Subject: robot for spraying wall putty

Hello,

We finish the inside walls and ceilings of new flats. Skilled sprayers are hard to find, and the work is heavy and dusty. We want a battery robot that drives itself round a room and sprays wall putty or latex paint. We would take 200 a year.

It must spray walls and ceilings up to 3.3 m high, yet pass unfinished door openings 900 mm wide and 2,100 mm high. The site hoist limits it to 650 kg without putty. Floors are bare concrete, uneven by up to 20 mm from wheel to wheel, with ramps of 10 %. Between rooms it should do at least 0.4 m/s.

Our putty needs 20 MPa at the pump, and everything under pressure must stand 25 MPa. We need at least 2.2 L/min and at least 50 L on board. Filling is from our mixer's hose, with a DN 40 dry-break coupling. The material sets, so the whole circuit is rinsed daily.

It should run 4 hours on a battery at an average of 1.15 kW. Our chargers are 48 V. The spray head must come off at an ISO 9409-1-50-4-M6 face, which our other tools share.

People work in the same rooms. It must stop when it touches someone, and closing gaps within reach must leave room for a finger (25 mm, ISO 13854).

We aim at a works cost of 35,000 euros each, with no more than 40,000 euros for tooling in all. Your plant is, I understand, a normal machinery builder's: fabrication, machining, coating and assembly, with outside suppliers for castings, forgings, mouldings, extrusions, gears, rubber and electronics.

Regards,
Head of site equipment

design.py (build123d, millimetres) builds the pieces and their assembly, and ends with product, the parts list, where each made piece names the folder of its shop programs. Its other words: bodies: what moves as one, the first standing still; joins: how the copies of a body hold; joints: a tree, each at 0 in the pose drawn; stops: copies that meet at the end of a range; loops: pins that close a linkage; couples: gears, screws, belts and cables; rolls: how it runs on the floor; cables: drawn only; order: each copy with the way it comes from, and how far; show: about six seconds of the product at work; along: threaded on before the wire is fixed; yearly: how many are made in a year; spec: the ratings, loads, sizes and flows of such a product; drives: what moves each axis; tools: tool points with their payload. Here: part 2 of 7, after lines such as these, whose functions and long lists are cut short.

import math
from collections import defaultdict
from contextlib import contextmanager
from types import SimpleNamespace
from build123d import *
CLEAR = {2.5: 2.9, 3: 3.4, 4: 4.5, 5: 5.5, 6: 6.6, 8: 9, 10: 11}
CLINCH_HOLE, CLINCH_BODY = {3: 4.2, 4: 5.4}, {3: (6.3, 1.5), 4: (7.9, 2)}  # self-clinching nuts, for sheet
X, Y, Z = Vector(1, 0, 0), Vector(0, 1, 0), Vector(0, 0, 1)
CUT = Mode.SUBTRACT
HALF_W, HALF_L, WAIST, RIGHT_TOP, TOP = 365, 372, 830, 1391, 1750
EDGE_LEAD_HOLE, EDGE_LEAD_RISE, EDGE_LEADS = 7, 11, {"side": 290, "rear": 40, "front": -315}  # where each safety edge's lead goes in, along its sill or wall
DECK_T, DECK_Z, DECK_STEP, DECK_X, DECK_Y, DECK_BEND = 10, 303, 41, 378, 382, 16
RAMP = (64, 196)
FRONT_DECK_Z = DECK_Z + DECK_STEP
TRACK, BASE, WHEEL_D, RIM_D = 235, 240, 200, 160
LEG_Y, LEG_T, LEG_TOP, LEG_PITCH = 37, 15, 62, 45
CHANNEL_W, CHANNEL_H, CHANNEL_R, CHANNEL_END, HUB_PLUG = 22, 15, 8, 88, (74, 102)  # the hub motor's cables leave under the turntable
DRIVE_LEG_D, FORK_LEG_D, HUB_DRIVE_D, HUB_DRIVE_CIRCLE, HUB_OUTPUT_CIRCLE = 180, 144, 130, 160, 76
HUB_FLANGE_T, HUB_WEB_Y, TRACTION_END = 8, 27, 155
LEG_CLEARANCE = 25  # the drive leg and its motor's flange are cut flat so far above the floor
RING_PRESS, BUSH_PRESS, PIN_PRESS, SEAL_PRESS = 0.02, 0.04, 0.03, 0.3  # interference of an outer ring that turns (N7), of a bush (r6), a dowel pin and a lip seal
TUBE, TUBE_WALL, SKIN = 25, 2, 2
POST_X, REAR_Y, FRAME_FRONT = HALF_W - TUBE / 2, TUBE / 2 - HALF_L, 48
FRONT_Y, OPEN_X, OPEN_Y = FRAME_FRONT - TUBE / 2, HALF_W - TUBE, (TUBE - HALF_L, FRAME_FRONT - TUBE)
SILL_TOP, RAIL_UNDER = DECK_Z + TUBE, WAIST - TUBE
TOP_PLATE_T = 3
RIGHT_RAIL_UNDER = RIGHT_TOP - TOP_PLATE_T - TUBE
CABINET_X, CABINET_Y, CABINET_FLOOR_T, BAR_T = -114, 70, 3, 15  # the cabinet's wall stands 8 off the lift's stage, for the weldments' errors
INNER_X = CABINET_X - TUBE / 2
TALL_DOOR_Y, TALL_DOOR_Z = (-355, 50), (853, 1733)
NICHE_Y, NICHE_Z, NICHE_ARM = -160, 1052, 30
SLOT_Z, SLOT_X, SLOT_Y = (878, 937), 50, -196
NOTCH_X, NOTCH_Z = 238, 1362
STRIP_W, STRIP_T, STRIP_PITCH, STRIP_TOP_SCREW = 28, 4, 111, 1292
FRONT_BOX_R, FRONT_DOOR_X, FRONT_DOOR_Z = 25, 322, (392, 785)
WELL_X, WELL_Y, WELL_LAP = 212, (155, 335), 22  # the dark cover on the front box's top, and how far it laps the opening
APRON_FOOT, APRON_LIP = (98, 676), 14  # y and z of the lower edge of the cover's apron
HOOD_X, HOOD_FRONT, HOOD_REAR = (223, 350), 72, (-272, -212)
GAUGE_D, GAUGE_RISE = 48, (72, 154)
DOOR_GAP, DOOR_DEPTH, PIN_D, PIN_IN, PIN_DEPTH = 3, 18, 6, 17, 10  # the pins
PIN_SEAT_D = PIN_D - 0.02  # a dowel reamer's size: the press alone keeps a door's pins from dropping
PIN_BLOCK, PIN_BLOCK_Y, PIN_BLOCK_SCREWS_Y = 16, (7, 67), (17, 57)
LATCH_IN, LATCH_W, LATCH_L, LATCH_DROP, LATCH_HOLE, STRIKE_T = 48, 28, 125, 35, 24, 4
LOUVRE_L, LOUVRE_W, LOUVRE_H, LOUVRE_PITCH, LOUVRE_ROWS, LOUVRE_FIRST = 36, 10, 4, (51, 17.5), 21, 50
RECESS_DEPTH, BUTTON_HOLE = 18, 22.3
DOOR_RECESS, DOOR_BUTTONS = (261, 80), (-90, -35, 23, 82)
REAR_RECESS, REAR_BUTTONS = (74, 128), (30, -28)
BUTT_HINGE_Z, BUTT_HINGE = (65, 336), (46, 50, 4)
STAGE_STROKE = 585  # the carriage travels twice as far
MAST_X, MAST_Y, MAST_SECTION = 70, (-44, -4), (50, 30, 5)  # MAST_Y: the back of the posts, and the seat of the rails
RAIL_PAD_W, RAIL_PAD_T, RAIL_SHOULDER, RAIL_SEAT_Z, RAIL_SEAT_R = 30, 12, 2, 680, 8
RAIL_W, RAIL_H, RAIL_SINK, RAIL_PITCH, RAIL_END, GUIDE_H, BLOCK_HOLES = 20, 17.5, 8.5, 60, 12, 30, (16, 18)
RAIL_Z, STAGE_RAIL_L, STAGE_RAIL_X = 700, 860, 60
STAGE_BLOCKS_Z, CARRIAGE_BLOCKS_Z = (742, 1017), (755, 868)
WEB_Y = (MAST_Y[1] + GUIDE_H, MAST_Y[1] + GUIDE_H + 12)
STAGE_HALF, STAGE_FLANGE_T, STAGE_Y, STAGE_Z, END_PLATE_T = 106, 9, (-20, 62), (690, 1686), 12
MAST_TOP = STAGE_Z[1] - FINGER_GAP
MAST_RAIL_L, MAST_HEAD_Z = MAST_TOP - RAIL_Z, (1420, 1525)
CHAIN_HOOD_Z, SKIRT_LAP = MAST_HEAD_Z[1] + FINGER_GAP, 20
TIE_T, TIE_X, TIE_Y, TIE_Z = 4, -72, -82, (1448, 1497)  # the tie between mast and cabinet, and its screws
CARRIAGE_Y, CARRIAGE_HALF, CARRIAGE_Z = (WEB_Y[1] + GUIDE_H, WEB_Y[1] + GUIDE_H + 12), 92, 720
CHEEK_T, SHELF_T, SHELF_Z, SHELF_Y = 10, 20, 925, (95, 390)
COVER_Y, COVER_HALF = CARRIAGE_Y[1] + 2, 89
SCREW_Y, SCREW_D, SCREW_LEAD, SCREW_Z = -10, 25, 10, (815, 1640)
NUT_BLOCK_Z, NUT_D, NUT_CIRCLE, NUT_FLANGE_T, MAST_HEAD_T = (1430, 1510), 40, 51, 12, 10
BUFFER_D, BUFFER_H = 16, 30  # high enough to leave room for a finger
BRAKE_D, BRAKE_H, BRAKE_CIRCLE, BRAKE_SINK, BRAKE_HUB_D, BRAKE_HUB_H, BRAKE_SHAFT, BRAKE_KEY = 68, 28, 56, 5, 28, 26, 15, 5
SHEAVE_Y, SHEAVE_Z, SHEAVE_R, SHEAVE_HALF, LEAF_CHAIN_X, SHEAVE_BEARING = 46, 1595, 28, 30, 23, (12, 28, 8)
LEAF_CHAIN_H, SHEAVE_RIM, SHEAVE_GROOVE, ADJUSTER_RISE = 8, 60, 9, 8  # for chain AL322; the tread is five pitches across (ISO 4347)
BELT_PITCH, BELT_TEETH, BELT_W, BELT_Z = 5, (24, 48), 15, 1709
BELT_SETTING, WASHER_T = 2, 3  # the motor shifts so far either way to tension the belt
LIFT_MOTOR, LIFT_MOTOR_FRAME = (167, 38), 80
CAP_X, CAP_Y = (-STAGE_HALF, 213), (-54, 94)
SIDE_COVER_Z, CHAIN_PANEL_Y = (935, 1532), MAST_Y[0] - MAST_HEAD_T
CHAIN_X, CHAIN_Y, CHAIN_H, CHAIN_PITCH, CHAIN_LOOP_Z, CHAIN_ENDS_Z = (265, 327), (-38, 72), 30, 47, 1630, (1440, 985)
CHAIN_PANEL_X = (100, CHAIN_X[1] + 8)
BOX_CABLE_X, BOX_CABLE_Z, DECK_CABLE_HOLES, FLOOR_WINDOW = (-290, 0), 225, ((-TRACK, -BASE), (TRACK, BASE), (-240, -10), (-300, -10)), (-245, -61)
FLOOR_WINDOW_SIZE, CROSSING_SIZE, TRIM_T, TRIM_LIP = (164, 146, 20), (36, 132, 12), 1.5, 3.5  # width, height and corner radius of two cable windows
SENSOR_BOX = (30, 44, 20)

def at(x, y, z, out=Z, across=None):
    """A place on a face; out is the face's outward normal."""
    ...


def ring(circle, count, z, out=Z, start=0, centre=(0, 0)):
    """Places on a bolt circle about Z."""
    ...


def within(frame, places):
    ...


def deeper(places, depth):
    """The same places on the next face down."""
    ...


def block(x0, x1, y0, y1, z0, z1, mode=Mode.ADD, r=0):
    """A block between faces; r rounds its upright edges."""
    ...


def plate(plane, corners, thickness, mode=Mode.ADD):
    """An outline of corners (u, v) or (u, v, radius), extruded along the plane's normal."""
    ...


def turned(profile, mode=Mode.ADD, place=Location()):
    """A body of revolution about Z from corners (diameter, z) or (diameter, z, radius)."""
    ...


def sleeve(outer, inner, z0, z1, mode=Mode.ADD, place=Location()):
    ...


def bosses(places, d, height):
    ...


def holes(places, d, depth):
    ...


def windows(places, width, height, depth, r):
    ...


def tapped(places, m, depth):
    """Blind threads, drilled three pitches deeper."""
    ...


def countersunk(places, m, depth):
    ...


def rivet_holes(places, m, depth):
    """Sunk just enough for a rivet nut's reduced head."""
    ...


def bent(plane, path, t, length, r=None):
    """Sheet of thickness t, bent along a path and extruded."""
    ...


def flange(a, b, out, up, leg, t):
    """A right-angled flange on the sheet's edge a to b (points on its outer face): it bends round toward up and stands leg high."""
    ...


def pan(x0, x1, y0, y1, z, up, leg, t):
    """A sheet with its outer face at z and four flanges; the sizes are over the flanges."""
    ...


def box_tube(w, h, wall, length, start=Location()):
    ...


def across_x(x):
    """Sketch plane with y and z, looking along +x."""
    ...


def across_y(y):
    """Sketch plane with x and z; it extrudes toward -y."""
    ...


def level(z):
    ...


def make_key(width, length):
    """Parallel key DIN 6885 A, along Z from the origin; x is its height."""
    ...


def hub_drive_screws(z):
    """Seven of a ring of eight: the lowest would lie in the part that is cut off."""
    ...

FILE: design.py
def make_hub_drive():
    """Planetary hub gearbox with its braked servo, along the axle."""
    face, outside = LEG_Y + LEG_T, LEG_Y + LEG_T + HUB_FLANGE_T
    with BuildPart() as drive:
        turned([(0, 7 - HUB_WEB_Y), (HUB_DRIVE_D - 4, 7 - HUB_WEB_Y), (HUB_DRIVE_D, 9 - HUB_WEB_Y), (HUB_DRIVE_D, face), (176, face), (176, outside - 1), (174, outside), (116, outside), (112, outside - 16), (0, outside - 16)])
        block(-40, 40, -40, 40, outside - 16, TRACTION_END - 42, r=14)
        block(-39, 39, -39, 39, TRACTION_END - 42, TRACTION_END - 40, r=14)
        block(-40, 40, -40, 40, TRACTION_END - 40, TRACTION_END, r=22)  # brake and encoder
        block(-14, 14, 38, 54, *HUB_PLUG, r=3)  # plugs
        block(-HUB_DRIVE_CIRCLE, HUB_DRIVE_CIRCLE, -HUB_DRIVE_CIRCLE, LEG_CLEARANCE - WHEEL_D / 2, face, outside, CUT)
        holes(hub_drive_screws(outside), CLEAR[6], HUB_FLANGE_T)
        holes([at(0, 0, 7 - HUB_WEB_Y, -Z)], 100.2, 20)
    return drive.part


def make_hub_drive_output():
    with BuildPart() as output:
        turned([(0, -HUB_WEB_Y - 5), (39.96, -HUB_WEB_Y - 5), (39.96, -HUB_WEB_Y), (100, -HUB_WEB_Y), (100, 26.9 - HUB_WEB_Y), (0, 26.9 - HUB_WEB_Y)])
        holes(ring(HUB_OUTPUT_CIRCLE, 6, -HUB_WEB_Y, -Z), 8, 16)
    return output.part


# ================================================================ Frame


def door(name, origin, out, width, height, hinge, latch, heel=0):
    """A door's opening: its frame lies at the lower left corner on the outer face, y up; hinge is 1 on the right, -1 on the left."""
    frame = at(*origin, out, Z.cross(out))
    pin_x, latch_x = (width - PIN_IN, LATCH_IN) if hinge > 0 else (PIN_IN, width - LATCH_IN)
    turn = Rot(0, 0, 90 * (1 + hinge))
    return SimpleNamespace(name=name, frame=frame, w=width, h=height, hinge=hinge, heel=heel, latch=Pos(latch_x, latch, 0), to_strike=turn,
                           foot=at(pin_x, heel, -PIN_DEPTH, Y), head=at(pin_x, height, -PIN_DEPTH, Y))


LOW_DOOR_H, SIDE_DOOR_W, REAR_DOOR_W = RAIL_UNDER - SILL_TOP, OPEN_Y[1] - OPEN_Y[0], OPEN_X - TUBE / 2
LEFT_DOOR = door("left door", (-HALF_W, OPEN_Y[1], SILL_TOP), -X, SIDE_DOOR_W, LOW_DOOR_H, 1, 275)
VENT_DOOR = door("rear vent door", (-OPEN_X, -HALF_L, SILL_TOP), -Y, REAR_DOOR_W, LOW_DOOR_H, -1, 275)
REAR_DOOR = door("rear door", (TUBE / 2, -HALF_L, SILL_TOP), -Y, REAR_DOOR_W, LOW_DOOR_H, 1, 275)
RIGHT_DOOR = door("right door", (HALF_W, OPEN_Y[0], SILL_TOP), X, SIDE_DOOR_W, RIGHT_RAIL_UNDER - SILL_TOP, 1, 550)
TALL_DOOR = door("tall door", (-HALF_W, TALL_DOOR_Y[1], TALL_DOOR_Z[0]), -X, TALL_DOOR_Y[1] - TALL_DOOR_Y[0], TALL_DOOR_Z[1] - TALL_DOOR_Z[0], 1, 460, NICHE_Z - TALL_DOOR_Z[0])
FRONT_DOOR = door("front door", (FRONT_DOOR_X, HALF_L, FRONT_DOOR_Z[0]), Y, 2 * FRONT_DOOR_X, FRONT_DOOR_Z[1] - FRONT_DOOR_Z[0], -1, 210)
FRONT_BOX_SCREWS_Z = (400, 570, 740)
CABINET_SCREWS = [at(x, y, WAIST) for x in (-300, -170) for y in (REAR_Y, FRONT_Y)]
TOP_PLATE_SCREWS = [at(POST_X + 5, y, RIGHT_TOP) for y in (-340, -180, -30)]
LEFT_DOOR.lead = RIGHT_DOOR.lead = [at(EDGE_LEADS["side"], EDGE_LEAD_RISE - TUBE, 0)]
VENT_DOOR.lead, REAR_DOOR.lead = [at(EDGE_LEADS["rear"], EDGE_LEAD_RISE - TUBE, 0)], []
EDGE_INLETS = [opening.frame * opening.lead[0] for opening in (LEFT_DOOR, RIGHT_DOOR, VENT_DOOR)] + [at(EDGE_LEADS["front"], HALF_L, FRONT_DECK_Z + EDGE_LEAD_RISE, Y)]


def frame_tube(start, along, length):
    box_tube(TUBE, TUBE, TUBE_WALL, length, at(*start, along))


def make_post(top, drilled=False):
    with BuildPart() as post:
        box_tube(TUBE, TUBE, TUBE_WALL, top - DECK_Z)
        if drilled:
            rivet_holes([at(0, TUBE / 2, z - DECK_Z, Y) for z in FRONT_BOX_SCREWS_Z], 4, TUBE_WALL)
    return post.part


def make_sill(opening):
    """The tube under a door, in that door's frame."""
    with BuildPart() as sill:
        frame_tube((0, -TUBE / 2, -TUBE / 2), X, opening.w)
        holes([opening.foot], PIN_SEAT_D, TUBE)
        if opening.lead:
            holes(opening.lead, EDGE_LEAD_HOLE, TUBE)
    return sill.part


def make_front_sill():
    """With two door sills and the drive bulkhead, it dams the deck's cable holes off from the wet bay"""
    with BuildPart() as sill:
        frame_tube((-OPEN_X, FRONT_Y, DECK_Z + TUBE / 2), X, OPEN_X + CABINET_X - TUBE)
    return sill.part


def head_pin(opening, rise=TUBE):
    return opening.frame * opening.head * Pos(0, 0, rise)


def make_left_rail():
    with BuildPart() as rail:
        frame_tube((-POST_X, -HALF_L, WAIST - TUBE / 2), Y, HALF_L + FRAME_FRONT)
        holes([head_pin(LEFT_DOOR)], PIN_SEAT_D, TUBE)
    return rail.part


def make_right_rail():
    with BuildPart() as rail:
        frame_tube((POST_X, -HALF_L, RIGHT_RAIL_UNDER + TUBE / 2), Y, HALF_L + FRAME_FRONT)
        holes([head_pin(RIGHT_DOOR)], PIN_SEAT_D, TUBE)
        rivet_holes(deeper(TOP_PLATE_SCREWS, TOP_PLATE_T), 4, TUBE_WALL)
    return rail.part


def make_rear_rail():
    with BuildPart() as rail:
        frame_tube((-OPEN_X, REAR_Y, WAIST - TUBE / 2), X, 2 * OPEN_X)
        holes([head_pin(VENT_DOOR), head_pin(REAR_DOOR)], PIN_SEAT_D, TUBE)
        rivet_holes(CABINET_SCREWS[::2], 6, TUBE_WALL)
    return rail.part


def make_inner_rail():
    with BuildPart() as rail:
        frame_tube((INNER_X, OPEN_Y[0], WAIST - TUBE / 2), Y, FRAME_FRONT - OPEN_Y[0])
    return rail.part


def make_front_rail():
    with BuildPart() as rail:
        frame_tube((-OPEN_X, FRONT_Y, WAIST - TUBE / 2), X, OPEN_X + CABINET_X - TUBE)
        rivet_holes(CABINET_SCREWS[1::2], 6, TUBE_WALL)
    return rail.part


def make_strike():
    """Stops a door, and takes its latch's tongue; x runs from the latch toward the post."""
    with BuildPart() as strike:
        block(LATCH_HOLE / 2, LATCH_IN, -20, 20, -DOOR_DEPTH - STRIKE_T, -DOOR_DEPTH)
    return strike.part


def make_cranked_strike():
    """The same for an opening in sheet, from angle 40 x 20 x 4."""
    back, heel = -DOOR_DEPTH - STRIKE_T, LATCH_IN + STRIKE_T
    with BuildPart() as strike:
        plate(across_y(20), [(heel - 40, back), (heel, back), (heel, -SKIN), (LATCH_IN, -SKIN), (LATCH_IN, -DOOR_DEPTH), (heel - 40, -DOOR_DEPTH)], 40)
    return strike.part


def strip_screws(x, count):
    return [at(x, SKIN - HALF_L, STRIP_TOP_SCREW - k * STRIP_PITCH, -Y) for k in range(count)]


def make_panel_strip(x, count):
    """The tapped strip behind an edge of the rear panel."""
    with BuildPart() as strip:
        block(x - STRIP_W / 2, x + STRIP_W / 2, SKIN - HALF_L, SKIN + STRIP_T - HALF_L, STRIP_TOP_SCREW - (count - 1) * STRIP_PITCH - 12, NOTCH_Z - 4)
        holes(strip_screws(x, count), 4, STRIP_T)
    return strip.part


LEFT_STRIP, RIGHT_STRIP = (CABINET_X + STRIP_W / 2, 4), (OPEN_X - STRIP_W / 2, 5)

# ================================================================ Cabinets

MAIN_SWITCH, SPEAKER = at(-290, CABINET_Y, 1587, Y, -X), at(-282, CABINET_Y, 985, Y, -X)
SWITCH_SCREWS, SPEAKER_SCREWS = [Pos(x, y, 0) for x in (-42, 42) for y in (-34, 34)], [Pos(x, 0, 0) for x in (-46, 46)]
CABINET_NUTS = within(MAIN_SWITCH, SWITCH_SCREWS) + within(SPEAKER, SPEAKER_SCREWS)
TIE_ON_MAST, TIE_ON_CABINET = [at(TIE_X, CHAIN_PANEL_Y, z, -Y) for z in TIE_Z], [at(CABINET_X, TIE_Y, z, X) for z in TIE_Z]
CABINET_LAMP, FRONT_LAMP = at(-286, -HALF_L, 1605, -Y), at(-HALF_W, 212, 714, -X, -Y)
NICHE_SCREWS = [at(SKIN - HALF_W, y, z, -X) for y, z in [(NICHE_Y - NICHE_ARM / 2, z) for z in (858, 934, 1008)] + [(y, NICHE_Z - NICHE_ARM / 2) for y in (-206, -350)]]


def make_cabinet_shell():
    plan = [(-HALF_W, TALL_DOOR_Y[0]), (-HALF_W, -HALF_L), (CABINET_X, -HALF_L), (CABINET_X, CABINET_Y), (-HALF_W, CABINET_Y), (-HALF_W, TALL_DOOR_Y[1])]
    with BuildPart() as shell:
        bent(level(WAIST), plan, SKIN, TOP - WAIST)
        block(-HALF_W, CABINET_X, -HALF_L, NICHE_Y, WAIST, NICHE_Z, CUT)
        holes([MAIN_SWITCH, SPEAKER], 62, SKIN)
        holes(CABINET_NUTS + TIE_ON_CABINET, CLINCH_HOLE[4], SKIN)
        holes([CABINET_LAMP], 12, SKIN)
    return shell.part


def make_cabinet_roof():
    a, b, c, d = SKIN - HALF_W, CABINET_X - SKIN, SKIN - HALF_L, CABINET_Y - SKIN
    rear, front = TALL_DOOR_Y
    with BuildPart() as roof:
        plate(level(TOP - SKIN), [(a, c, 2.5), (b, c, 2.5), (b, d, 2.5), (a, d, 2.5), (a, front), (-HALF_W, front), (-HALF_W, rear), (a, rear)], SKIN)
        holes([head_pin(TALL_DOOR, TOP - TALL_DOOR_Z[1])], PIN_D + 0.5, SKIN)
    return roof.part


def make_cabinet_floor():
    with BuildPart() as floor:
        block(SKIN + BAR_T - HALF_W, CABINET_X - SKIN, SKIN - HALF_L, CABINET_Y - SKIN, WAIST, WAIST + CABINET_FLOOR_T, r=2.5)
        holes(deeper(CABINET_SCREWS, -CABINET_FLOOR_T), CLEAR[6], CABINET_FLOOR_T)
        holes(LIDAR_NUTS, CLINCH_HOLE[4], CABINET_FLOOR_T)
        windows([at(*FLOOR_WINDOW, WAIST + CABINET_FLOOR_T)], *FLOOR_WINDOW_SIZE[:2], CABINET_FLOOR_T, FLOOR_WINDOW_SIZE[2])
    return floor.part


def make_cabinet_lintel():
    """Its ends lap behind the shell."""
    rear, front = TALL_DOOR_Y
    with BuildPart() as lintel:
        block(-HALF_W, BAR_T - HALF_W, rear, front, TALL_DOOR_Z[1], TOP - SKIN)
        block(SKIN - HALF_W, 2 * BAR_T - HALF_W, rear - 12, front + 15, TALL_DOOR_Z[1], TOP - SKIN)
        holes([head_pin(TALL_DOOR, BAR_T)], PIN_SEAT_D, BAR_T)
    return lintel.part


def make_cabinet_sill():
    with BuildPart() as sill:
        block(-HALF_W, BAR_T - HALF_W + SKIN, NICHE_Y, TALL_DOOR_Y[1], WAIST, TALL_DOOR_Z[0])
    return sill.part


def make_niche_frame():
    rear, y, z = 2 * SKIN - HALF_L, NICHE_Y - NICHE_ARM, NICHE_Z - NICHE_ARM
    with BuildPart() as frame:
        plate(across_x(SKIN - HALF_W), [(NICHE_Y, WAIST), (NICHE_Y, NICHE_Z), (rear, NICHE_Z), (rear, z), (y, z, 8), (y, WAIST)], BAR_T)
        holes(NICHE_SCREWS, 4, BAR_T)
        holes([TALL_DOOR.frame * TALL_DOOR.foot], PIN_SEAT_D, NICHE_ARM)
    return frame.part


def make_niche_wall():
    left = SKIN + BAR_T - HALF_W
    with BuildPart() as wall:
        bent(across_x(left), [(NICHE_Y, WAIST + CABINET_FLOOR_T), (NICHE_Y, NICHE_Z), (2 * SKIN - HALF_L, NICHE_Z)], SKIN, CABINET_X - SKIN - left)
        holes([LIDAR_HOLE], 20, SKIN)
    return wall.part


REAR_CONTROLS, REAR_LIGHT = at(242, -HALF_L, 1139, -Y), at(245, -HALF_L, 1315, -Y)
PANEL_SCREWS = deeper(strip_screws(*LEFT_STRIP) + strip_screws(*RIGHT_STRIP) + NICHE_SCREWS, -SKIN)


def make_rear_panel():
    with BuildPart() as panel:
        bent(level(WAIST), [(-HALF_W, NICHE_Y), (-HALF_W, -HALF_L), (OPEN_X, -HALF_L)], SKIN, RIGHT_TOP - TOP_PLATE_T - WAIST)
        block(-HALF_W, CABINET_X + 1, -HALF_L, NICHE_Y, NICHE_Z - 2, RIGHT_TOP, CUT)
        block(CABINET_X, NOTCH_X, -HALF_L, NICHE_Y, NOTCH_Z, RIGHT_TOP, CUT)
        block(-HALF_W, SLOT_X, -HALF_L, SLOT_Y, *SLOT_Z, CUT)
        windows([REAR_CONTROLS], *REAR_RECESS, SKIN, 2)
        holes([REAR_LIGHT], 8, SKIN)
        holes(PANEL_SCREWS, CLEAR[4], SKIN)
    return panel.part


def make_recess(size, buttons):
    """The sunk panel of a group of controls, behind a window at z = 0."""
    w, h = size[0] / 2 + SKIN, size[1] / 2 + SKIN
    with BuildPart() as recess:
        pan(-w, w, -h, h, -RECESS_DEPTH - SKIN, Z, RECESS_DEPTH, SKIN)
        holes(buttons, BUTTON_HOLE, SKIN)
    return recess.part


DOOR_BUTTON_PLACES, REAR_BUTTON_PLACES = [at(x, 0, -RECESS_DEPTH) for x in DOOR_BUTTONS], [at(0, y, -RECESS_DEPTH) for y in REAR_BUTTONS]
FRONT_BOX_FEET = [at(x, HALF_L - 16, FRONT_DECK_Z + SKIN) for x in (-300, -120, 120, 300)]
BUTT_HINGES = [FRONT_DOOR.frame * Pos(DOOR_GAP / 2, z, 0) for z in BUTT_HINGE_Z]


def butt_screws(side):
    return [at(side * 15, y, BUTT_HINGE[2]) for y in (-15, 15)]


def butt_nuts(side):
    return [hinge * place for hinge in BUTT_HINGES for place in deeper(butt_screws(side), BUTT_HINGE[2])]


WELL_SCREWS = [at(side * (WELL_X - 10), y, WAIST) for side in (-1, 1) for y in (WELL_Y[0] + 15, sum(WELL_Y) / 2, WELL_Y[1] - 10)] + [at(x, WELL_Y[1] - 10, WAIST) for x in (-67, 67)]


def make_well_cover():
    """Roofs the battery; its apron leads what runs down the lift past the pack's rear face."""
    left, right = CABINET_X + 2 + 2 * SKIN, WELL_X - WELL_LAP - 2 - 2 * SKIN
    top, foot = Vector(0, WELL_Y[0] - 4, WAIST + SKIN), Vector(0, *APRON_FOOT)
    down = (foot - top).normalized()
    wet = down.cross(X)
    with BuildPart() as cover:
        block(-WELL_X, WELL_X, *WELL_Y, WAIST, WAIST + SKIN, r=5)
        bent(across_x(left), [(WELL_Y[0] + 5, top.Z), (top.Y, top.Z), APRON_FOOT], SKIN, right - left)
        for x, out in ((left, -X), (right, X)):
            flange(top + X * x + down * 12 - wet * SKIN, foot + X * x - wet * SKIN, out, wet, APRON_LIP, SKIN)
        holes(deeper(WELL_SCREWS, -SKIN), CLEAR[4], SKIN)
    return cover.part


def make_front_box():
    half, well, rear, front = HALF_W - SKIN, WELL_X - WELL_LAP, WELL_Y[0] + WELL_LAP, WELL_Y[1] - WELL_LAP
    with BuildPart() as box:
        bent(across_x(-half), [(HALF_L, FRONT_DECK_Z + 2 * SKIN), (HALF_L, WAIST), (FRAME_FRONT, WAIST)], SKIN, 2 * half, FRONT_BOX_R - SKIN)
        flange((-half, HALF_L, FRONT_DECK_Z + 2 * SKIN), (half, HALF_L, FRONT_DECK_Z + 2 * SKIN), -Z, -Y, 26, SKIN)
        plate(level(WAIST - SKIN), [(CABINET_X, 0), (well, 0), (well, front, 8), (-well, front, 8), (-well, rear, 8), (CABINET_X, rear, 8)], SKIN, CUT)
        windows([FRONT_DOOR.frame * Pos(FRONT_DOOR.w / 2, FRONT_DOOR.h / 2, 0)], FRONT_DOOR.w, FRONT_DOOR.h, SKIN, 1)
        holes(FRONT_BOX_FEET, CLEAR[5], SKIN)
        holes(butt_nuts(-1) + WELL_SCREWS + FRONT_LIDAR_NUTS, CLINCH_HOLE[4], SKIN)
        holes([FRONT_LIDAR_HOLE], 20, SKIN)
        holes(EDGE_INLETS[3:], EDGE_LEAD_HOLE, SKIN)
    return box.part


def front_box_screws(side):
    return [at(side * POST_X, FRAME_FRONT + SKIN, z, Y) for z in FRONT_BOX_SCREWS_Z]


def make_front_box_side(side):
    rear = FRAME_FRONT + 2 * SKIN
    outline = [(rear, DECK_Z + 1), (RAMP[0] - 2, DECK_Z + 1), (RAMP[1] - 2, FRONT_DECK_Z + 1), (HALF_L, FRONT_DECK_Z + 1), (HALF_L, WAIST, FRONT_BOX_R), (rear, WAIST)]
    with BuildPart() as wall:
        plate(across_x(side * HALF_W - SKIN * (side > 0)), outline, SKIN)
        flange((side * HALF_W, rear, DECK_Z + 1), (side * HALF_W, rear, WAIST - SKIN - 1), -Y, -side * X, TUBE, SKIN)
        holes(front_box_screws(side), CLEAR[4], SKIN)
        if side < 0:
            holes([FRONT_LAMP], 12, SKIN)
    return wall.part


def make_top_plate():
    left, cut = HOOD_X[0] - 8, CHAIN_PANEL_Y - 8
    with BuildPart() as top:
        plate(level(RIGHT_TOP - TOP_PLATE_T), [(NOTCH_X, -HALF_L), (HALF_W, -HALF_L, 3), (HALF_W, FRAME_FRONT, 3), (OPEN_X, FRAME_FRONT), (OPEN_X, cut, 5), (left, cut), (left, HOOD_REAR[0] - 12), (NOTCH_X, HOOD_REAR[0] - 35)], TOP_PLATE_T)
        holes(TOP_PLATE_SCREWS, CLEAR[4], TOP_PLATE_T)
        holes([at(sum(HOOD_X) / 2, -150, RIGHT_TOP)], 70, TOP_PLATE_T)
    return top.part


HOOD_LEAN = math.atan2(HOOD_REAR[1] - HOOD_REAR[0], TOP - RIGHT_TOP)
HOOD_FACE = at(sum(HOOD_X) / 2, HOOD_REAR[0], RIGHT_TOP, Vector(0, -math.cos(HOOD_LEAN), math.sin(HOOD_LEAN)))
GAUGES = [HOOD_FACE * Pos(0, rise, 0) for rise in GAUGE_RISE]
HOOD_LIGHT = at(HOOD_X[1], -93, 1439, X)


def make_hood():
    half, low, high = (HOOD_X[1] - HOOD_X[0]) / 2, 1, (TOP - RIGHT_TOP) / math.cos(HOOD_LEAN)
    point = lambda x, y, z=0: (HOOD_FACE * Pos(x, y, z)).position
    foot, head = point(0, low, -2 * SKIN), point(0, high, -2 * SKIN)
    with BuildPart() as hood:
        plate(Plane(HOOD_FACE).offset(-SKIN), [(2 * SKIN - half, low), (half - 2 * SKIN, low), (half - 2 * SKIN, high), (2 * SKIN - half, high)], SKIN)
        for side, x, front in ((1, HOOD_X[1] - SKIN, HOOD_FRONT), (-1, HOOD_X[0], HOOD_REAR[1] + 18)):
            flange(point(side * (half - 2 * SKIN), low), point(side * (half - 2 * SKIN), high), side * X, -Plane(HOOD_FACE).z_dir, 2 * SKIN + 1, SKIN)
            plate(across_x(x), [(foot.Y, foot.Z), (foot.Y + 2, RIGHT_TOP), (front, RIGHT_TOP), (front, head.Z, 3), (head.Y, head.Z)], SKIN)
        holes(GAUGES, GAUGE_D - 7, SKIN)
        holes([HOOD_LIGHT], 8, SKIN)
    return hood.part


# ================================================================ Doors


def door_leaf(opening):
    """A pan that fills the opening, with the cut-out for its latch."""
    if opening.heel:
        notched_pan(opening)
    else:
        pan(DOOR_GAP, opening.w - DOOR_GAP, DOOR_GAP, opening.h - DOOR_GAP, 0, -Z, DOOR_DEPTH, SKIN)
    windows([opening.latch], LATCH_HOLE, LATCH_HOLE, SKIN, 1)
    holes(within(opening.latch, deeper(LATCH_SCREWS, 6)), CLINCH_HOLE[3], SKIN)
    if opening is not FRONT_DOOR:
        holes([opening.foot * Pos(0, 0, DOOR_GAP + SKIN), opening.head * Pos(0, 0, -DOOR_GAP)], PIN_D + 0.3, SKIN)


def notched_pan(opening):
    inset, relief = DOOR_GAP + 2 * SKIN, DOOR_DEPTH + 3
    right, top, x, y = opening.w - inset, opening.h - inset, TALL_DOOR_Y[1] - NICHE_Y - inset, opening.heel + inset
    plate(level(-SKIN), [(inset, inset), (x, inset), (x, y), (right, y), (right, top), (inset, top)], SKIN)
    for a, b, out in (((inset, inset), (x, inset), -Y), ((x, inset), (x, y - relief), X), ((x + relief, y), (right, y), -Y), ((right, y), (right, top), X), ((right, top), (inset, top), Y), ((inset, top), (inset, inset), -X)):
        flange((*a, 0), (*b, 0), out, -Z, DOOR_DEPTH, SKIN)


def louvre_places(first, columns):
    return [(first + i * LOUVRE_PITCH[0], LOUVRE_FIRST + k * LOUVRE_PITCH[1]) for i in range(columns) for k in range(LOUVRE_ROWS)]


def louvres(places):
    """Hoods that open downward."""
    x, y, top = LOUVRE_L / 2, LOUVRE_W / 2, LOUVRE_L / 2 - LOUVRE_H
    corners = [(-x, -y, 0), (x, -y, 0), (x, y, 0), (-x, y, 0), (top, -y, LOUVRE_H), (-top, -y, LOUVRE_H)]
    sides = [(0, 3, 2, 1), (0, 1, 4, 5), (1, 2, 4), (2, 3, 5, 4), (3, 0, 5)]
    hood = Solid(Shell([Face(Wire.make_polygon([corners[k] for k in side])) for side in sides]))
    for z, mode in ((0, Mode.ADD), (-SKIN, CUT)):
        with Locations(*[(u, v, z) for u, v in places]):
            add(hood, mode=mode)


LATCH_SCREWS = [Pos(0, side * (LATCH_L / 2 - 7.5) - LATCH_DROP, 6) for side in (-1, 1)]
LOUVRES = {"left door": louvre_places(99, 5), "rear vent door": louvre_places(52, 4)}
DOOR_CONTROLS, DOOR_LIGHT, DOOR_LAMP = Pos(213, 690, 0), Pos(TALL_DOOR.w / 2, 826, 0), Pos(275, 128, 0)


PIN_BLOCKS, PIN_BLOCK_SCREWS = [Pos(LEFT_DOOR.w - PIN_IN, y, 0) * Rot(0, 0, turn) for y, turn in ((0, 0), (LEFT_DOOR.h, 180))], [Pos(0, y, 0) for y in PIN_BLOCK_SCREWS_Y]


def make_pin_block():
    """Inside the left door's corners: it bears on the end of the door's pin."""
    with BuildPart() as piece:
        block(-PIN_BLOCK / 2, PIN_BLOCK / 2, *PIN_BLOCK_Y, -SKIN - PIN_BLOCK, -SKIN)
        holes([at(0, PIN_BLOCK_Y[0], -PIN_DEPTH, -Y)], PIN_D + 0.2, 5)
        tapped(deeper(PIN_BLOCK_SCREWS, SKIN), 4, 8)
    return piece.part


def make_door(opening, louvred=True):
    with BuildPart() as leaf:
        door_leaf(opening)
        if opening is LEFT_DOOR:
            holes([corner * place for corner in PIN_BLOCKS for place in PIN_BLOCK_SCREWS], CLEAR[4], SKIN)
        if opening is TALL_DOOR:
            windows([DOOR_CONTROLS], *DOOR_RECESS, SKIN, 2)
            holes([DOOR_LIGHT], 8, SKIN)
        if opening is RIGHT_DOOR:
            windows([Pos(x, 62, 0) for x in (29, 118)], 26, 96, SKIN, 12.5)  # for a hose from the drain valve, and one that brings flushing water
            holes([DOOR_LAMP], 12, SKIN)
        if opening is FRONT_DOOR:
            holes(within(opening.frame.inverse(), butt_nuts(1)), CLINCH_HOLE[4], SKIN)
        if louvred and opening.name in LOUVRES:
            louvres(LOUVRES[opening.name])
    return leaf.part


def make_latch_case():
    with BuildPart() as case:
        block(-LATCH_W / 2, LATCH_W / 2, -LATCH_DROP - LATCH_L / 2, LATCH_L / 2 - LATCH_DROP, 0, 6, r=12)
        chamfer(case.edges().group_by(Axis.Z)[-1], 1.5)
        bosses([at(0, 0, 0, -Z)], 12, DOOR_DEPTH + STRIKE_T - 0.2)
        holes([at(0, 0, 6)], 8.1, 40)
        countersunk(LATCH_SCREWS, 3, 6)
    return case.part


def make_latch_lever(hand):
    """Lever, spindle and tongue; hand is the side that the tongue points to."""
    back = -DOOR_DEPTH - STRIKE_T
    with BuildPart() as lever:
        block(-9, 9, -LATCH_DROP - LATCH_L / 2 + 17, 14, 6.2, 10, r=8)
        bosses([at(0, 0, back)], 8, 6.2 - back)
        block(-6 * hand, 17 * hand, -6, 6, back - 3, back, r=2)
    return lever.part


def make_butt_hinge_leaf(side):
    """The frame's leaf (-1) has the outer knuckles and the pin, the door's (1) the middle knuckle."""
    width, height, t = BUTT_HINGE
    knuckles = [(-height / 2, 12), (height / 2 - 12, 12)] if side < 0 else [(12.2 - height / 2, height - 24.4)]
    with BuildPart() as leaf:
        block(side * 5.5, side * width / 2, -height / 2, height / 2, 0, t)
        for y, length in knuckles:
            bosses([at(0, y, t + 1.2, Y)], 10, length)
            block(side * 2, side * 6, y, y + length, 0, t)
        if side < 0:
            bosses([at(0, -height / 2, t + 1.2, Y)], 5, height)
        else:
            holes([at(0, height / 2, t + 1.2, Y)], 5.1, height)
        countersunk(butt_screws(side), 4, t)
    return leaf.part


def make_lamp(width, height, t):
    with BuildPart() as lamp:
        block(-width / 2, width / 2, -height / 2, height / 2, 0, t, r=5)
        fillet(lamp.edges().group_by(Axis.Z)[-1], t / 4)
    return lamp.part


def make_button(d, height):
    """A 22 mm control: collar, head and contact body."""
    with BuildPart() as button:
        turned([(0, -48), (20, -48), (20, -16), (22, -16), (22, 0), (30, 0), (30, height - 9), (d, height - 8), (d, height, 3), (0, height)] if height > 14 else
               [(0, -48), (20, -48), (20, -16), (22, -16), (22, 0), (d, 0), (d, height - 3), (d - 4, height - 3), (d - 5, height, 1.5), (0, height)])
    return button.part


def make_gauge():
    with BuildPart() as gauge:
        turned([(0, -40), (12, -40), (12, -24), (GAUGE_D - 7, -24), (GAUGE_D - 7, 0), (GAUGE_D, 0), (GAUGE_D, 12, 2), (GAUGE_D - 7, 12), (GAUGE_D - 7, 10.5), (5, 10.5), (5, 12), (0, 12)])
    return gauge.part


def make_main_switch():
    with BuildPart() as switch:
        block(-52, 52, -44, 44, 0, 6, r=4)
        bosses([at(0, 0, 0, -Z)], 60, 70)
        holes([at(0, 0, 6)], 10.1, 30)
        holes(deeper(SWITCH_SCREWS, -6), CLEAR[4], 6)
    return switch.part


def make_main_switch_lever():
    with BuildPart() as lever:
        turned([(0, -23.9), (10, -23.9), (10, 6.2), (50, 6.2), (46, 42, 4), (0, 42)])
        block(-14, 14, -100, 0, 30, 46, r=6)
    return lever.part


def make_speaker():
    with BuildPart() as speaker:
        block(-53, 53, -38, 38, 0, 5, r=5)
        bosses([at(0, 0, 0, -Z)], 60, 30)
        windows([Pos(0, 8 * k, 5) for k in range(-3, 4)], 72, 4, 3, 1.5)
        holes(deeper(SPEAKER_SCREWS, -5), CLEAR[4], 5)
    return speaker.part


# ================================================================ Lift

SHELF_UNDER = SHELF_Z - SHELF_T


def rail_holes(length):
    """Along a rail that stands on the origin and looks toward +y."""
    return [at(0, 0, z, Y) for z in range(RAIL_END, length - 5, RAIL_PITCH)]

def block_screws(x, y, levels):
    return [at(side * x + i * BLOCK_HOLES[0], y, z + k * BLOCK_HOLES[1], Y) for side in (-1, 1) for z in levels for i in (-1, 1) for k in (-1, 1)]


def rail_section(play=0):
    half, waist = RAIL_W / 2 + play, 7.3 + play
    side = [(half, 0), (half, 5), (waist, 8), (waist, 11), (half, 13.5 - play), (half, RAIL_H + play)]
    return side + [(-x, y) for x, y in side[::-1]]


def make_profile_rail(length):
    with BuildPart() as rail:
        plate(level(0), rail_section(), length)
        holes(deeper(rail_holes(length), -RAIL_H), 6, RAIL_H)
        holes(deeper(rail_holes(length), -RAIL_H), 9.5, RAIL_SINK)
    return rail.part


BLOCK_THREADS = [at(i * BLOCK_HOLES[0], GUIDE_H, k * BLOCK_HOLES[1], Y) for i in (-1, 1) for k in (-1, 1)]


def make_guide_block():
    with BuildPart() as guide:
        block(-22, 22, 4.6, GUIDE_H, -25, 25)
        block(-21, 21, 4.6, GUIDE_H - 1, -38.5, 38.5, r=2)  # end caps with wipers
        plate(level(-40), rail_section(0.05), 80, CUT)
        holes(BLOCK_THREADS, 5, 8)
    return guide.part


PAD_FACE = MAST_Y[1] + RAIL_SHOULDER


def make_mast_post():
    with BuildPart() as post:
        box_tube(*MAST_SECTION, MAST_TOP - DECK_Z)
        holes(within(Pos(0, MAST_SECTION[1] / 2, RAIL_Z - DECK_Z), rail_holes(MAST_RAIL_L)), 8, MAST_SECTION[2])  # room for the tap and the screws' tips
    return post.part


def make_rail_pad():
    """Welded on a post; both pads get their seat and its shoulder in one setting, once the mast is welded."""
    half, shoulder = RAIL_PAD_W / 2, -RAIL_W / 2
    with BuildPart() as pad:
        block(-half, half, PAD_FACE - RAIL_PAD_T, PAD_FACE, DECK_Z, MAST_TOP)
        plate(across_y(PAD_FACE), [(shoulder, RAIL_SEAT_Z, RAIL_SEAT_R), (half, RAIL_SEAT_Z), (half, MAST_TOP), (shoulder, MAST_TOP)], RAIL_SHOULDER, CUT)
        holes(within(Pos(0, MAST_Y[1], RAIL_Z), rail_holes(MAST_RAIL_L)), 5, RAIL_PAD_T - RAIL_SHOULDER)
    return pad.part


MAST_SIDE = MAST_X + MAST_SECTION[0] / 2
NUT_BLOCK_SCREWS = [at(x, CHAIN_PANEL_Y, z, -Y) for x in (-33, 33) for z in (1445, 1480)]
GUIDE_PANEL_SCREWS = [at(x, CHAIN_PANEL_Y, z, -Y) for x in (110,) for z in (1440, 1505)] + [at(150, CHAIN_PANEL_Y, 1472, -Y)]


def make_mast_head():
    low, top = MAST_HEAD_Z
    with BuildPart() as head:
        plate(across_y(MAST_Y[0]), [(8 - MAST_SIDE, low, 5), (165, low, 5), (165, top, 5), (8 - MAST_SIDE, top, 5)], MAST_HEAD_T)
        holes(NUT_BLOCK_SCREWS, CLEAR[8], MAST_HEAD_T)
        holes(GUIDE_PANEL_SCREWS, 5, MAST_HEAD_T)
        holes(TIE_ON_MAST, 4, MAST_HEAD_T)
    return head.part


def make_mast_tie(x0, x1):
    with BuildPart() as tie:
        block(x0, x1, MAST_Y[0] + 2, MAST_Y[0] + 22, RAIL_UNDER + 2, WAIST - 2)
    return tie.part


def make_cabinet_tie():
    """Holds the cabinet's wall 8 mm off the stage; its slots take up the weldments' errors in the other two directions."""
    with BuildPart() as tie:
        bent(level(TIE_Z[0] - 16), [(TIE_X + 16, CHAIN_PANEL_Y), (CABINET_X, CHAIN_PANEL_Y), (CABINET_X, TIE_Y - 16)], TIE_T, TIE_Z[1] - TIE_Z[0] + 32)
        windows(deeper(TIE_ON_MAST, -TIE_T), CLEAR[4], 10, TIE_T, 2.2)
        windows(deeper(TIE_ON_CABINET, -TIE_T), 10, CLEAR[4], TIE_T, 2.2)
    return tie.part


STAGE_FOOT_Z = STAGE_Z[0] - END_PLATE_T
LOW_BUFFER, HIGH_BUFFER = at(0, WEB_Y[1] + 8, STAGE_FOOT_Z - BUFFER_H), at(31, 10, NUT_BLOCK_Z[0], -Z)
CARRIAGE_BUFFERS = at(0, CARRIAGE_Y[0] + 4, STAGE_Z[0]), at(0, CARRIAGE_Y[0] + 4, SHELF_UNDER + STAGE_STROKE + BUFFER_H, -Z)


def make_mast_stop():
    top, half = LOW_BUFFER.position.Z, MAST_X + RAIL_W / 2
    with BuildPart() as stop:
        plate(level(top - 20), [(-half, PAD_FACE), (half, PAD_FACE), (half, 20, 5), (20, 62, 5), (-20, 62, 5), (-half, 20, 5)], 20)
        holes([LOW_BUFFER], 6, 20)
    return stop.part


def make_buffer():
    with BuildPart() as buffer:
        turned([(0, -9), (6, -9), (6, 0), (BUFFER_D, 0), (BUFFER_D, BUFFER_H, 2), (0, BUFFER_H)])
    return buffer.part


SCREW_AXIS = Pos(0, SCREW_Y, 0)
NUT_SCREWS = [SCREW_AXIS * Rot(0, 0, a) * at(NUT_CIRCLE / 2, 0, NUT_BLOCK_Z[1]) for a in (0, 45, 135, 180, 225, 315)]
MAST_ANCHORS = [at(x, SHEAVE_Y - SHEAVE_R, NUT_BLOCK_Z[1]) for x in (-LEAF_CHAIN_X, LEAF_CHAIN_X)]
CARRIAGE_ANCHORS = [at(x, SHEAVE_Y + SHEAVE_R, SHELF_UNDER) for x in (-LEAF_CHAIN_X, LEAF_CHAIN_X)]


def make_nut_block():
    with BuildPart() as piece:
        block(-44, 44, MAST_Y[0], WEB_Y[0] - 1, *NUT_BLOCK_Z)
        holes([SCREW_AXIS * at(0, 0, NUT_BLOCK_Z[1])], NUT_D + 0.4, NUT_BLOCK_Z[1] - NUT_BLOCK_Z[0])
        tapped(NUT_SCREWS, 6, 15)
        tapped(MAST_ANCHORS, 6, 22)
        tapped([HIGH_BUFFER], 6, 12)
        tapped(deeper(NUT_BLOCK_SCREWS, MAST_HEAD_T), 8, 22)
    return piece.part


TAIL_Z = SCREW_Z[0] - 20
BRAKE_SCREWS, BRAKE_KEY_SEAT = ring(BRAKE_CIRCLE, 3, TAIL_Z - BRAKE_H, -Z, 90), Pos(BRAKE_SHAFT / 2 - 3, 0, TAIL_Z - 21)
BRAKE_LEAD = at(STAGE_HALF, 18, TAIL_Z - 7, X)


def make_ball_screw():
    low, high = SCREW_Z
    end, seat = TAIL_Z - BRAKE_HUB_H + 0.5, BRAKE_SHAFT - 0.02
    with BuildPart() as screw:
        turned([(0, end), (seat, end), (seat, TAIL_Z), (20.03, TAIL_Z), (20.03, low), (SCREW_D, low), (SCREW_D, high), (20, high), (20, high + 60), (17, high + 60), (17, BELT_Z + 20), (0, BELT_Z + 20)])
        with Locations(BRAKE_KEY_SEAT):
            add(make_key(BRAKE_KEY - 0.02, 16), mode=CUT)  # DIN 6885, P9
        holes([at(0, 0, end, -Z)], 5, 14)
    return screw.part


def make_screw_brake():
    """Under the tail bearing: it holds the screw itself, whatever becomes of the belt."""
    with BuildPart() as brake:
        sleeve(BRAKE_D, BRAKE_HUB_D + 0.2, TAIL_Z - BRAKE_H, TAIL_Z)
        holes(BRAKE_SCREWS, CLEAR[4], BRAKE_H)
        holes(BRAKE_SCREWS, 8.5, BRAKE_SINK)
    return brake.part


def make_screw_brake_hub():
    low = TAIL_Z - BRAKE_HUB_H
    with BuildPart() as hub:
        sleeve(BRAKE_HUB_D, BRAKE_SHAFT, low, TAIL_Z)
        block(0, BRAKE_SHAFT / 2 + 2.3, -BRAKE_KEY / 2, BRAKE_KEY / 2, low, TAIL_Z, CUT)
    return hub.part


def make_ball_nut():
    seat = NUT_BLOCK_Z[1]
    with BuildPart() as nut:
        turned([(SCREW_D, seat - 73), (NUT_D, seat - 73), (NUT_D, seat), (62, seat), (62, seat + NUT_FLANGE_T), (SCREW_D, seat + NUT_FLANGE_T)])
        for side in (-1, 1):
            block(-40, 40, side * 24, side * 40, seat, seat + NUT_FLANGE_T, CUT)
        holes(deeper(within(SCREW_AXIS.inverse(), NUT_SCREWS), -NUT_FLANGE_T), CLEAR[6], NUT_FLANGE_T)
    return nut.part


THRUST_SCREWS, TAIL_SCREWS = ring(70, 4, STAGE_Z[1], start=45), [at(x, WEB_Y[0] - SCREW_Y, SCREW_Z[0] - 10, Y) for x in (-26, 26)]


def make_thrust_bearing_housing():
    with BuildPart() as housing:
        sleeve(57, 30.2, SCREW_Z[1] + 1, STAGE_Z[1])
        block(-34, 34, -34, 34, STAGE_Z[1] - 15, STAGE_Z[1], r=6)
        holes([at(0, 0, STAGE_Z[1])], 30.2, 15)
        holes([at(0, 0, STAGE_Z[1])], 36, 1)
        holes(THRUST_SCREWS, 6, 15)
    return housing.part


def make_tail_bearing_housing():
    with BuildPart() as housing:
        block(-42, 42, -26, WEB_Y[0] - SCREW_Y, TAIL_Z, SCREW_Z[0])
        holes([at(0, 0, SCREW_Z[0])], 28.2, 20)
        holes(TAIL_SCREWS, 6, 21)
        holes(deeper(BRAKE_SCREWS, BRAKE_H), 4, 10)
    return housing.part


def end_screws(z, out):
    """Into the ends of the stage's web and flanges."""
    x = STAGE_HALF - STAGE_FLANGE_T / 2
    return [at(u, sum(WEB_Y) / 2, z, out) for u in (-76, -45, 45, 76)] + [at(x, y, z, out) for y in (STAGE_Y[0] + 8, STAGE_Y[1] - 8) if out.Z > 0]


SHEAVE = at(0, SHEAVE_Y, SHEAVE_Z, X)
PILLOW_X = SHEAVE_HALF + 2
PILLOW_SCREWS = [at(side * (PILLOW_X + 6), WEB_Y[1], SHEAVE_Z + z, Y) for side in (-1, 1) for z in (-15, 15)]
TOP_STOP_Z = CARRIAGE_BUFFERS[1].position.Z
TOP_STOP_SCREWS = [at(x, WEB_Y[1], TOP_STOP_Z + 10, Y) for x in (-9, 9)]
SIDE_COVER_SCREWS = [at(STAGE_HALF + SKIN, 20, z, X) for z in (965, 1235, 1500)]


def make_stage():
    inner = STAGE_HALF - STAGE_FLANGE_T
    half = [(inner, WEB_Y[0], 1), (inner, STAGE_Y[0], 1), (STAGE_HALF, STAGE_Y[0], 1), (STAGE_HALF, STAGE_Y[1], 1), (inner, STAGE_Y[1], 1), (inner, WEB_Y[1], 1)]
    web = WEB_Y[1] - WEB_Y[0]
    with BuildPart() as stage:
        plate(level(STAGE_Z[0]), half + [(-x, y, r) for x, y, r in half[::-1]], STAGE_Z[1] - STAGE_Z[0])
        windows([at(0, WEB_Y[1], SHEAVE_Z, Y)], 2 * SHEAVE_HALF + 4, 68, web, 6)
        holes([Pos(x, WEB_Y[1], RAIL_Z) * p for x in (-STAGE_RAIL_X, STAGE_RAIL_X) for p in rail_holes(STAGE_RAIL_L)] + PILLOW_SCREWS + TOP_STOP_SCREWS, 5, web)
        countersunk(block_screws(MAST_X, WEB_Y[1], STAGE_BLOCKS_Z), 5, web)
        countersunk(deeper(within(SCREW_AXIS, TAIL_SCREWS), -web), 6, web)
        tapped(end_screws(STAGE_Z[0], -Z) + end_screws(STAGE_Z[1], Z), 5, 20)
        holes(deeper(SIDE_COVER_SCREWS, SKIN), 4, STAGE_FLANGE_T)
        holes([BRAKE_LEAD], 12, STAGE_FLANGE_T)
    return stage.part


def cover_screws(z):
    return [at(x, COVER_Y, z + END_PLATE_T / 2, Y) for x in (-60, 60)]


def make_stage_foot():
    with BuildPart() as foot:
        block(-COVER_HALF, COVER_HALF, WEB_Y[0] - 2, COVER_Y, STAGE_FOOT_Z, STAGE_Z[0], r=3)
        holes(end_screws(STAGE_FOOT_Z, -Z), CLEAR[5], END_PLATE_T)
        holes([CARRIAGE_BUFFERS[0]], 6, END_PLATE_T)
        tapped(cover_screws(STAGE_FOOT_Z), 4, 9)
    return foot.part


HEAD_TOP = STAGE_Z[1] + END_PLATE_T
MOTOR_AXIS = Pos(*LIFT_MOTOR, 0)
LIFT_MOTOR_SCREWS = ring(90, 4, STAGE_Z[1], start=45)
CAP_POSTS = [at(x, y, HEAD_TOP) for x, y in ((-75, -30), (-50, 62), (190, -30))]


def make_stage_head():
    with BuildPart() as head:
        block(CAP_X[0] + SKIN + 0.5, CAP_X[1] - SKIN - 0.5, CAP_Y[0] + SKIN + 1, COVER_Y, STAGE_Z[1], HEAD_TOP, r=4)
        holes(end_screws(HEAD_TOP, Z), CLEAR[5], END_PLATE_T)
        holes([SCREW_AXIS * at(0, 0, HEAD_TOP)], 40, END_PLATE_T)
        holes([MOTOR_AXIS * at(0, 0, HEAD_TOP)], 70 + 2 * BELT_SETTING, END_PLATE_T)
        holes(deeper(within(MOTOR_AXIS, LIFT_MOTOR_SCREWS), -END_PLATE_T), 6 + 2 * BELT_SETTING, END_PLATE_T)
        holes(deeper(within(SCREW_AXIS, THRUST_SCREWS), -END_PLATE_T), CLEAR[6], END_PLATE_T)
        holes(CAP_POSTS, 4, END_PLATE_T)
        tapped(cover_screws(STAGE_Z[1]), 4, 9)
    return head.part


def make_lift_motor():
    half, face = LIFT_MOTOR_FRAME / 2, STAGE_Z[1]
    with BuildPart() as motor:
        block(-half, half, -half, half, face - 108, face, r=5)
        block(1 - half, half - 1, 1 - half, half - 1, face - 110, face - 108, r=5)
        block(-half, half, -half, half, face - 150, face - 110, r=5)  # brake and encoder
        block(-14, 14, -half - 14, -half, face - 145, face - 100, r=3)  # plugs
        bosses([at(0, 0, face)], 70, 3)
        holes([at(0, 0, face + 3)], 19.1, 60)
        holes(LIFT_MOTOR_SCREWS, 6, 14)
    return motor.part


def pulley_d(teeth):
    return teeth * BELT_PITCH / math.pi - 1.14


def make_timing_pulley(teeth, bore):
    """The small pulley has both flanges."""
    d = pulley_d(teeth)
    with BuildPart() as pulley:
        turned([(bore, -3), (d + 5, -3), (d + 5, -1), (d, -1), (d, BELT_W + 3), (bore, BELT_W + 3)])
        if teeth == min(BELT_TEETH):
            sleeve(d + 5, bore, BELT_W + 1, BELT_W + 3)
    return pulley.part


def make_timing_belt():
    small, large = (pulley_d(teeth) / 2 for teeth in BELT_TEETH)
    span = math.hypot(LIFT_MOTOR[0], LIFT_MOTOR[1] - SCREW_Y)
    lean, heading = math.acos((large - small) / span), math.atan2(LIFT_MOTOR[1] - SCREW_Y, LIFT_MOTOR[0])
    with BuildPart() as belt:
        with BuildSketch():
            for t, mode in ((1.7, Mode.ADD), (0, CUT)):
                on = lambda centre, r, a: (centre[0] + (r + t) * math.cos(heading + a), centre[1] + (r + t) * math.sin(heading + a))
                a, b = [on((0, SCREW_Y), large, k) for k in (lean, math.pi, -lean)], [on(LIFT_MOTOR, small, k) for k in (-lean, 0, lean)]
                with BuildLine():
                    ThreePointArc(*a)
                    Line(a[2], b[0])
                    ThreePointArc(*b)
                    Line(b[2], a[0])
                make_face(mode=mode)
        extrude(amount=BELT_W)
    return belt.part


REAR_PANEL_SCREWS = [at(x, CAP_Y[0], 1730, -Y) for x in (120, 190)]


def make_stage_cap():
    with BuildPart() as cap:
        pan(*CAP_X, *CAP_Y, TOP, -Z, TOP - STAGE_Z[1] - 1, SKIN)
        holes([at(p.position.X, p.position.Y, TOP) for p in CAP_POSTS], CLEAR[4], SKIN)
        holes(REAR_PANEL_SCREWS, CLINCH_HOLE[4], SKIN)
    return cap.part


def make_stage_cover():
    with BuildPart() as cover:
        plate(across_y(COVER_Y + SKIN), [(-COVER_HALF, STAGE_FOOT_Z, 3), (COVER_HALF, STAGE_FOOT_Z, 3), (COVER_HALF, HEAD_TOP + 2, 3), (-COVER_HALF, HEAD_TOP + 2, 3)], SKIN)
        holes(deeper(cover_screws(STAGE_FOOT_Z) + cover_screws(STAGE_Z[1]), -SKIN), CLEAR[4], SKIN)
    return cover.part


SIDE_LIGHT = at(CAP_X[1] + SKIN, 66, 1462, X, Z)


def make_side_cover():
    right, front = CAP_X[1] + SKIN, COVER_Y + SKIN
    with BuildPart() as cover:
        bent(level(SIDE_COVER_Z[0]), [(right, 0), (right, front), (STAGE_HALF, front), (STAGE_HALF, 8)], SKIN, SIDE_COVER_Z[1] - SIDE_COVER_Z[0])
        holes(SIDE_COVER_SCREWS, CLEAR[4], SKIN)
        holes(deeper(SIDE_COVER_SCREWS, STAGE_HALF + SKIN - right), 16, SKIN)  # for the driver
        holes([SIDE_LIGHT], 8, SKIN)
    return cover.part


HEIGHT_SENSORS = [at(x, CHAIN_PANEL_Y - SKIN, z, -Y) for x, z in ((190, 1595), (230, 1490))]  # on the stage and on the mast; both measure to the ceiling
CHAIN_END_SCREWS = [[at(x, y, z + 15, out) for x in (CHAIN_X[0] + 5, CHAIN_X[1] - 5)] for y, z, out in ((CHAIN_PANEL_Y, CHAIN_ENDS_Z[0], -Y), (CHAIN_Y[1] + CHAIN_H / 2 + 1, CHAIN_ENDS_Z[1], Y))]


SENSOR_CABLE_HOLE = at(LIFT_MOTOR[0] - 8, CHAIN_PANEL_Y - SKIN, STAGE_Z[1] - 91, -Y)


def make_chain_hood():
    with BuildPart() as hood:
        bent(level(CHAIN_HOOD_Z), [(CHAIN_PANEL_X[0], CHAIN_PANEL_Y - SKIN), (CHAIN_PANEL_X[1], CHAIN_PANEL_Y - SKIN), (CHAIN_PANEL_X[1], 10)], SKIN, TOP - 4 - CHAIN_HOOD_Z)
        holes(deeper(REAR_PANEL_SCREWS, -SKIN), CLEAR[4], SKIN)
        holes(within(HEIGHT_SENSORS[0], ears(SENSOR_BOX)), CLINCH_HOLE[4], SKIN)
        holes([SENSOR_CABLE_HOLE], 20, SKIN)
    return hood.part


def make_hood_skirt():
    """A soft strip that covers the finger gap under the chain hood, and folds away from whatever lies in it."""
    left, right, low, top, sensor = CHAIN_PANEL_X[0], CHAIN_PANEL_X[1] - 2 * SKIN, MAST_HEAD_Z[1] + 5, CHAIN_HOOD_Z + SKIRT_LAP, HEIGHT_SENSORS[0].position.X
    notch = [(sensor + 18, top), (sensor + 18, CHAIN_HOOD_Z + 5, 3), (sensor - 18, CHAIN_HOOD_Z + 5, 3), (sensor - 18, top)]
    with BuildPart() as skirt:
        plate(across_y(CHAIN_PANEL_Y - SKIN), [(left, low, 3), (right, low, 3), (right, top), *notch, (left, top)], SKIN)
    return skirt.part


def make_chain_guide():
    (left, right), (low, top) = CHAIN_PANEL_X, MAST_HEAD_Z
    with BuildPart() as guide:
        plate(across_y(CHAIN_PANEL_Y), [(left, low, 3), (right, low, 3), (right, top, 3), (left, top, 3)], SKIN)
        holes(deeper(GUIDE_PANEL_SCREWS, -SKIN), CLEAR[5], SKIN)
        holes(deeper(CHAIN_END_SCREWS[0], -SKIN), CLEAR[4], SKIN)
        holes(within(HEIGHT_SENSORS[1], ears(SENSOR_BOX)), CLINCH_HOLE[4], SKIN)
    return guide.part


def make_cable_chain(moving):
    """Two side bands with cross bars at every link: the fixed run, or the loop with the run that the carriage takes up."""
    r, middle, half = (CHAIN_Y[1] - CHAIN_Y[0]) / 2, sum(CHAIN_Y) / 2, CHAIN_H / 2
    y, z, side, top = CHAIN_Y[moving], CHAIN_ENDS_Z[moving], 2 * moving - 1, CHAIN_LOOP_Z + r + half
    path = [(y + half, z), (y + half, top), (CHAIN_Y[0] - half, top), (CHAIN_Y[0] - half, CHAIN_LOOP_Z)] if moving else [(y - half, CHAIN_LOOP_Z - 0.2), (y - half, z)]
    links = [at(CHAIN_X[0], y, height, X) for height in range(CHAIN_LOOP_Z - 12, z + 40, -CHAIN_PITCH)]
    links += [at(CHAIN_X[0], middle, CHAIN_LOOP_Z, X) * Rot(0, 0, a) * Pos(r - 0.6, 0, 0) for a in (35, 90, 145) if moving]
    with BuildPart() as chain:
        for x in (CHAIN_X[0], CHAIN_X[1] - 5):
            bent(across_x(x), path, CHAIN_H, 5, r - half - 0.5)
        with BuildSketch(*[Plane(link) for link in links]):
            with GridLocations(CHAIN_H - 5, 0, 2, 1):
                Rectangle(3, 20)
        extrude(amount=CHAIN_X[1] - CHAIN_X[0])
        block(*CHAIN_X, y + side * (half - 3), y + side * (half + 1), z, z + 30)  # end connector
        for x in (CHAIN_X[0], CHAIN_X[1] - 10):
            block(x, x + 10, y + side * 4, y + side * half, z + 5, z + 25)
        holes(CHAIN_END_SCREWS[moving], 4, 11)
    return chain.part


SHEAVE_GROOVES = [(2 * SHEAVE_R - LEAF_CHAIN_H, z - SHEAVE_GROOVE / 2, z + SHEAVE_GROOVE / 2) for z in (LEAF_CHAIN_X, -LEAF_CHAIN_X)]  # diameter, from, to


def make_sheave(grooved=True):
    """Carries both leaf chains, each between two flanges."""
    seat, width = SHEAVE_BEARING[1] - RING_PRESS, SHEAVE_BEARING[2]
    side = [(seat - 4, SHEAVE_HALF - width), (seat, SHEAVE_HALF - width), (seat, SHEAVE_HALF - 0.5), (seat + 1, SHEAVE_HALF), (SHEAVE_RIM - 1, SHEAVE_HALF), (SHEAVE_RIM, SHEAVE_HALF - 0.5)]
    with BuildPart() as sheave:
        turned(side + [(d, -z) for d, z in side[::-1]])
        for groove in SHEAVE_GROOVES if grooved else ():
            sleeve(SHEAVE_RIM, *groove, CUT)
    return sheave.part


def make_sheave_axle():
    bore, _, width = SHEAVE_BEARING
    side = [(0, PILLOW_X + 12), (bore - 1, PILLOW_X + 12), (bore - 0.02, PILLOW_X + 11.5), (bore - 0.02, SHEAVE_HALF - width), (bore + 3, SHEAVE_HALF - width)]
    with BuildPart() as axle:
        turned(side + [(d, -z) for d, z in side[::-1]])
    return axle.part


def make_sheave_block():
    """In the sheave's frame: x points forward."""
    back = WEB_Y[1] - SHEAVE_Y
    with BuildPart() as piece:
        block(back, back + 20, -22, 22, 0, 12, r=2)
        holes([at(0, 0, 12)], SHEAVE_BEARING[0] + 0.05, 12)
        holes([at(back + 20, y, 6, X) for y in (-15, 15)], CLEAR[5], 20)
    return piece.part


def make_chain_anchor():
    with BuildPart() as anchor:
        turned([(0, -20), (6, -20), (6, 0), (9, 0), (9, 26, 2), (0, 26)])
    return anchor.part


def make_carriage_stop():
    with BuildPart() as stop:
        block(-15, 15, WEB_Y[1], CARRIAGE_Y[1], TOP_STOP_Z, TOP_STOP_Z + 20)
        holes(deeper(TOP_STOP_SCREWS, WEB_Y[1] - CARRIAGE_Y[1]), CLEAR[5], CARRIAGE_Y[1] - WEB_Y[1])
        holes(deeper(TOP_STOP_SCREWS, WEB_Y[1] - CARRIAGE_Y[1]), 9.5, 22)
        tapped([CARRIAGE_BUFFERS[1]], 6, 11)
    return stop.part


def cheek_screws(x):
    return [at(x, sum(CARRIAGE_Y) / 2, z, X * (x / abs(x))) for z in (748, 790, 828, 868)]


def shelf_screws(side):
    return [at(side * (CARRIAGE_HALF + CHEEK_T / 2), y, SHELF_Z) for y in (106, 140, 175, 250, 365)]


def make_carriage_plate():
    with BuildPart() as carriage:
        block(-CARRIAGE_HALF, CARRIAGE_HALF, *CARRIAGE_Y, CARRIAGE_Z, SHELF_UNDER)
        countersunk(block_screws(STAGE_RAIL_X, CARRIAGE_Y[1], CARRIAGE_BLOCKS_Z), 5, CARRIAGE_Y[1] - CARRIAGE_Y[0])
        tapped(cheek_screws(-CARRIAGE_HALF) + cheek_screws(CARRIAGE_HALF), 6, 12)
        tapped(CARRIAGE_ANCHORS, 6, 17)
    return carriage.part


CHEEK_FRONT = SHELF_Y[1] - 8
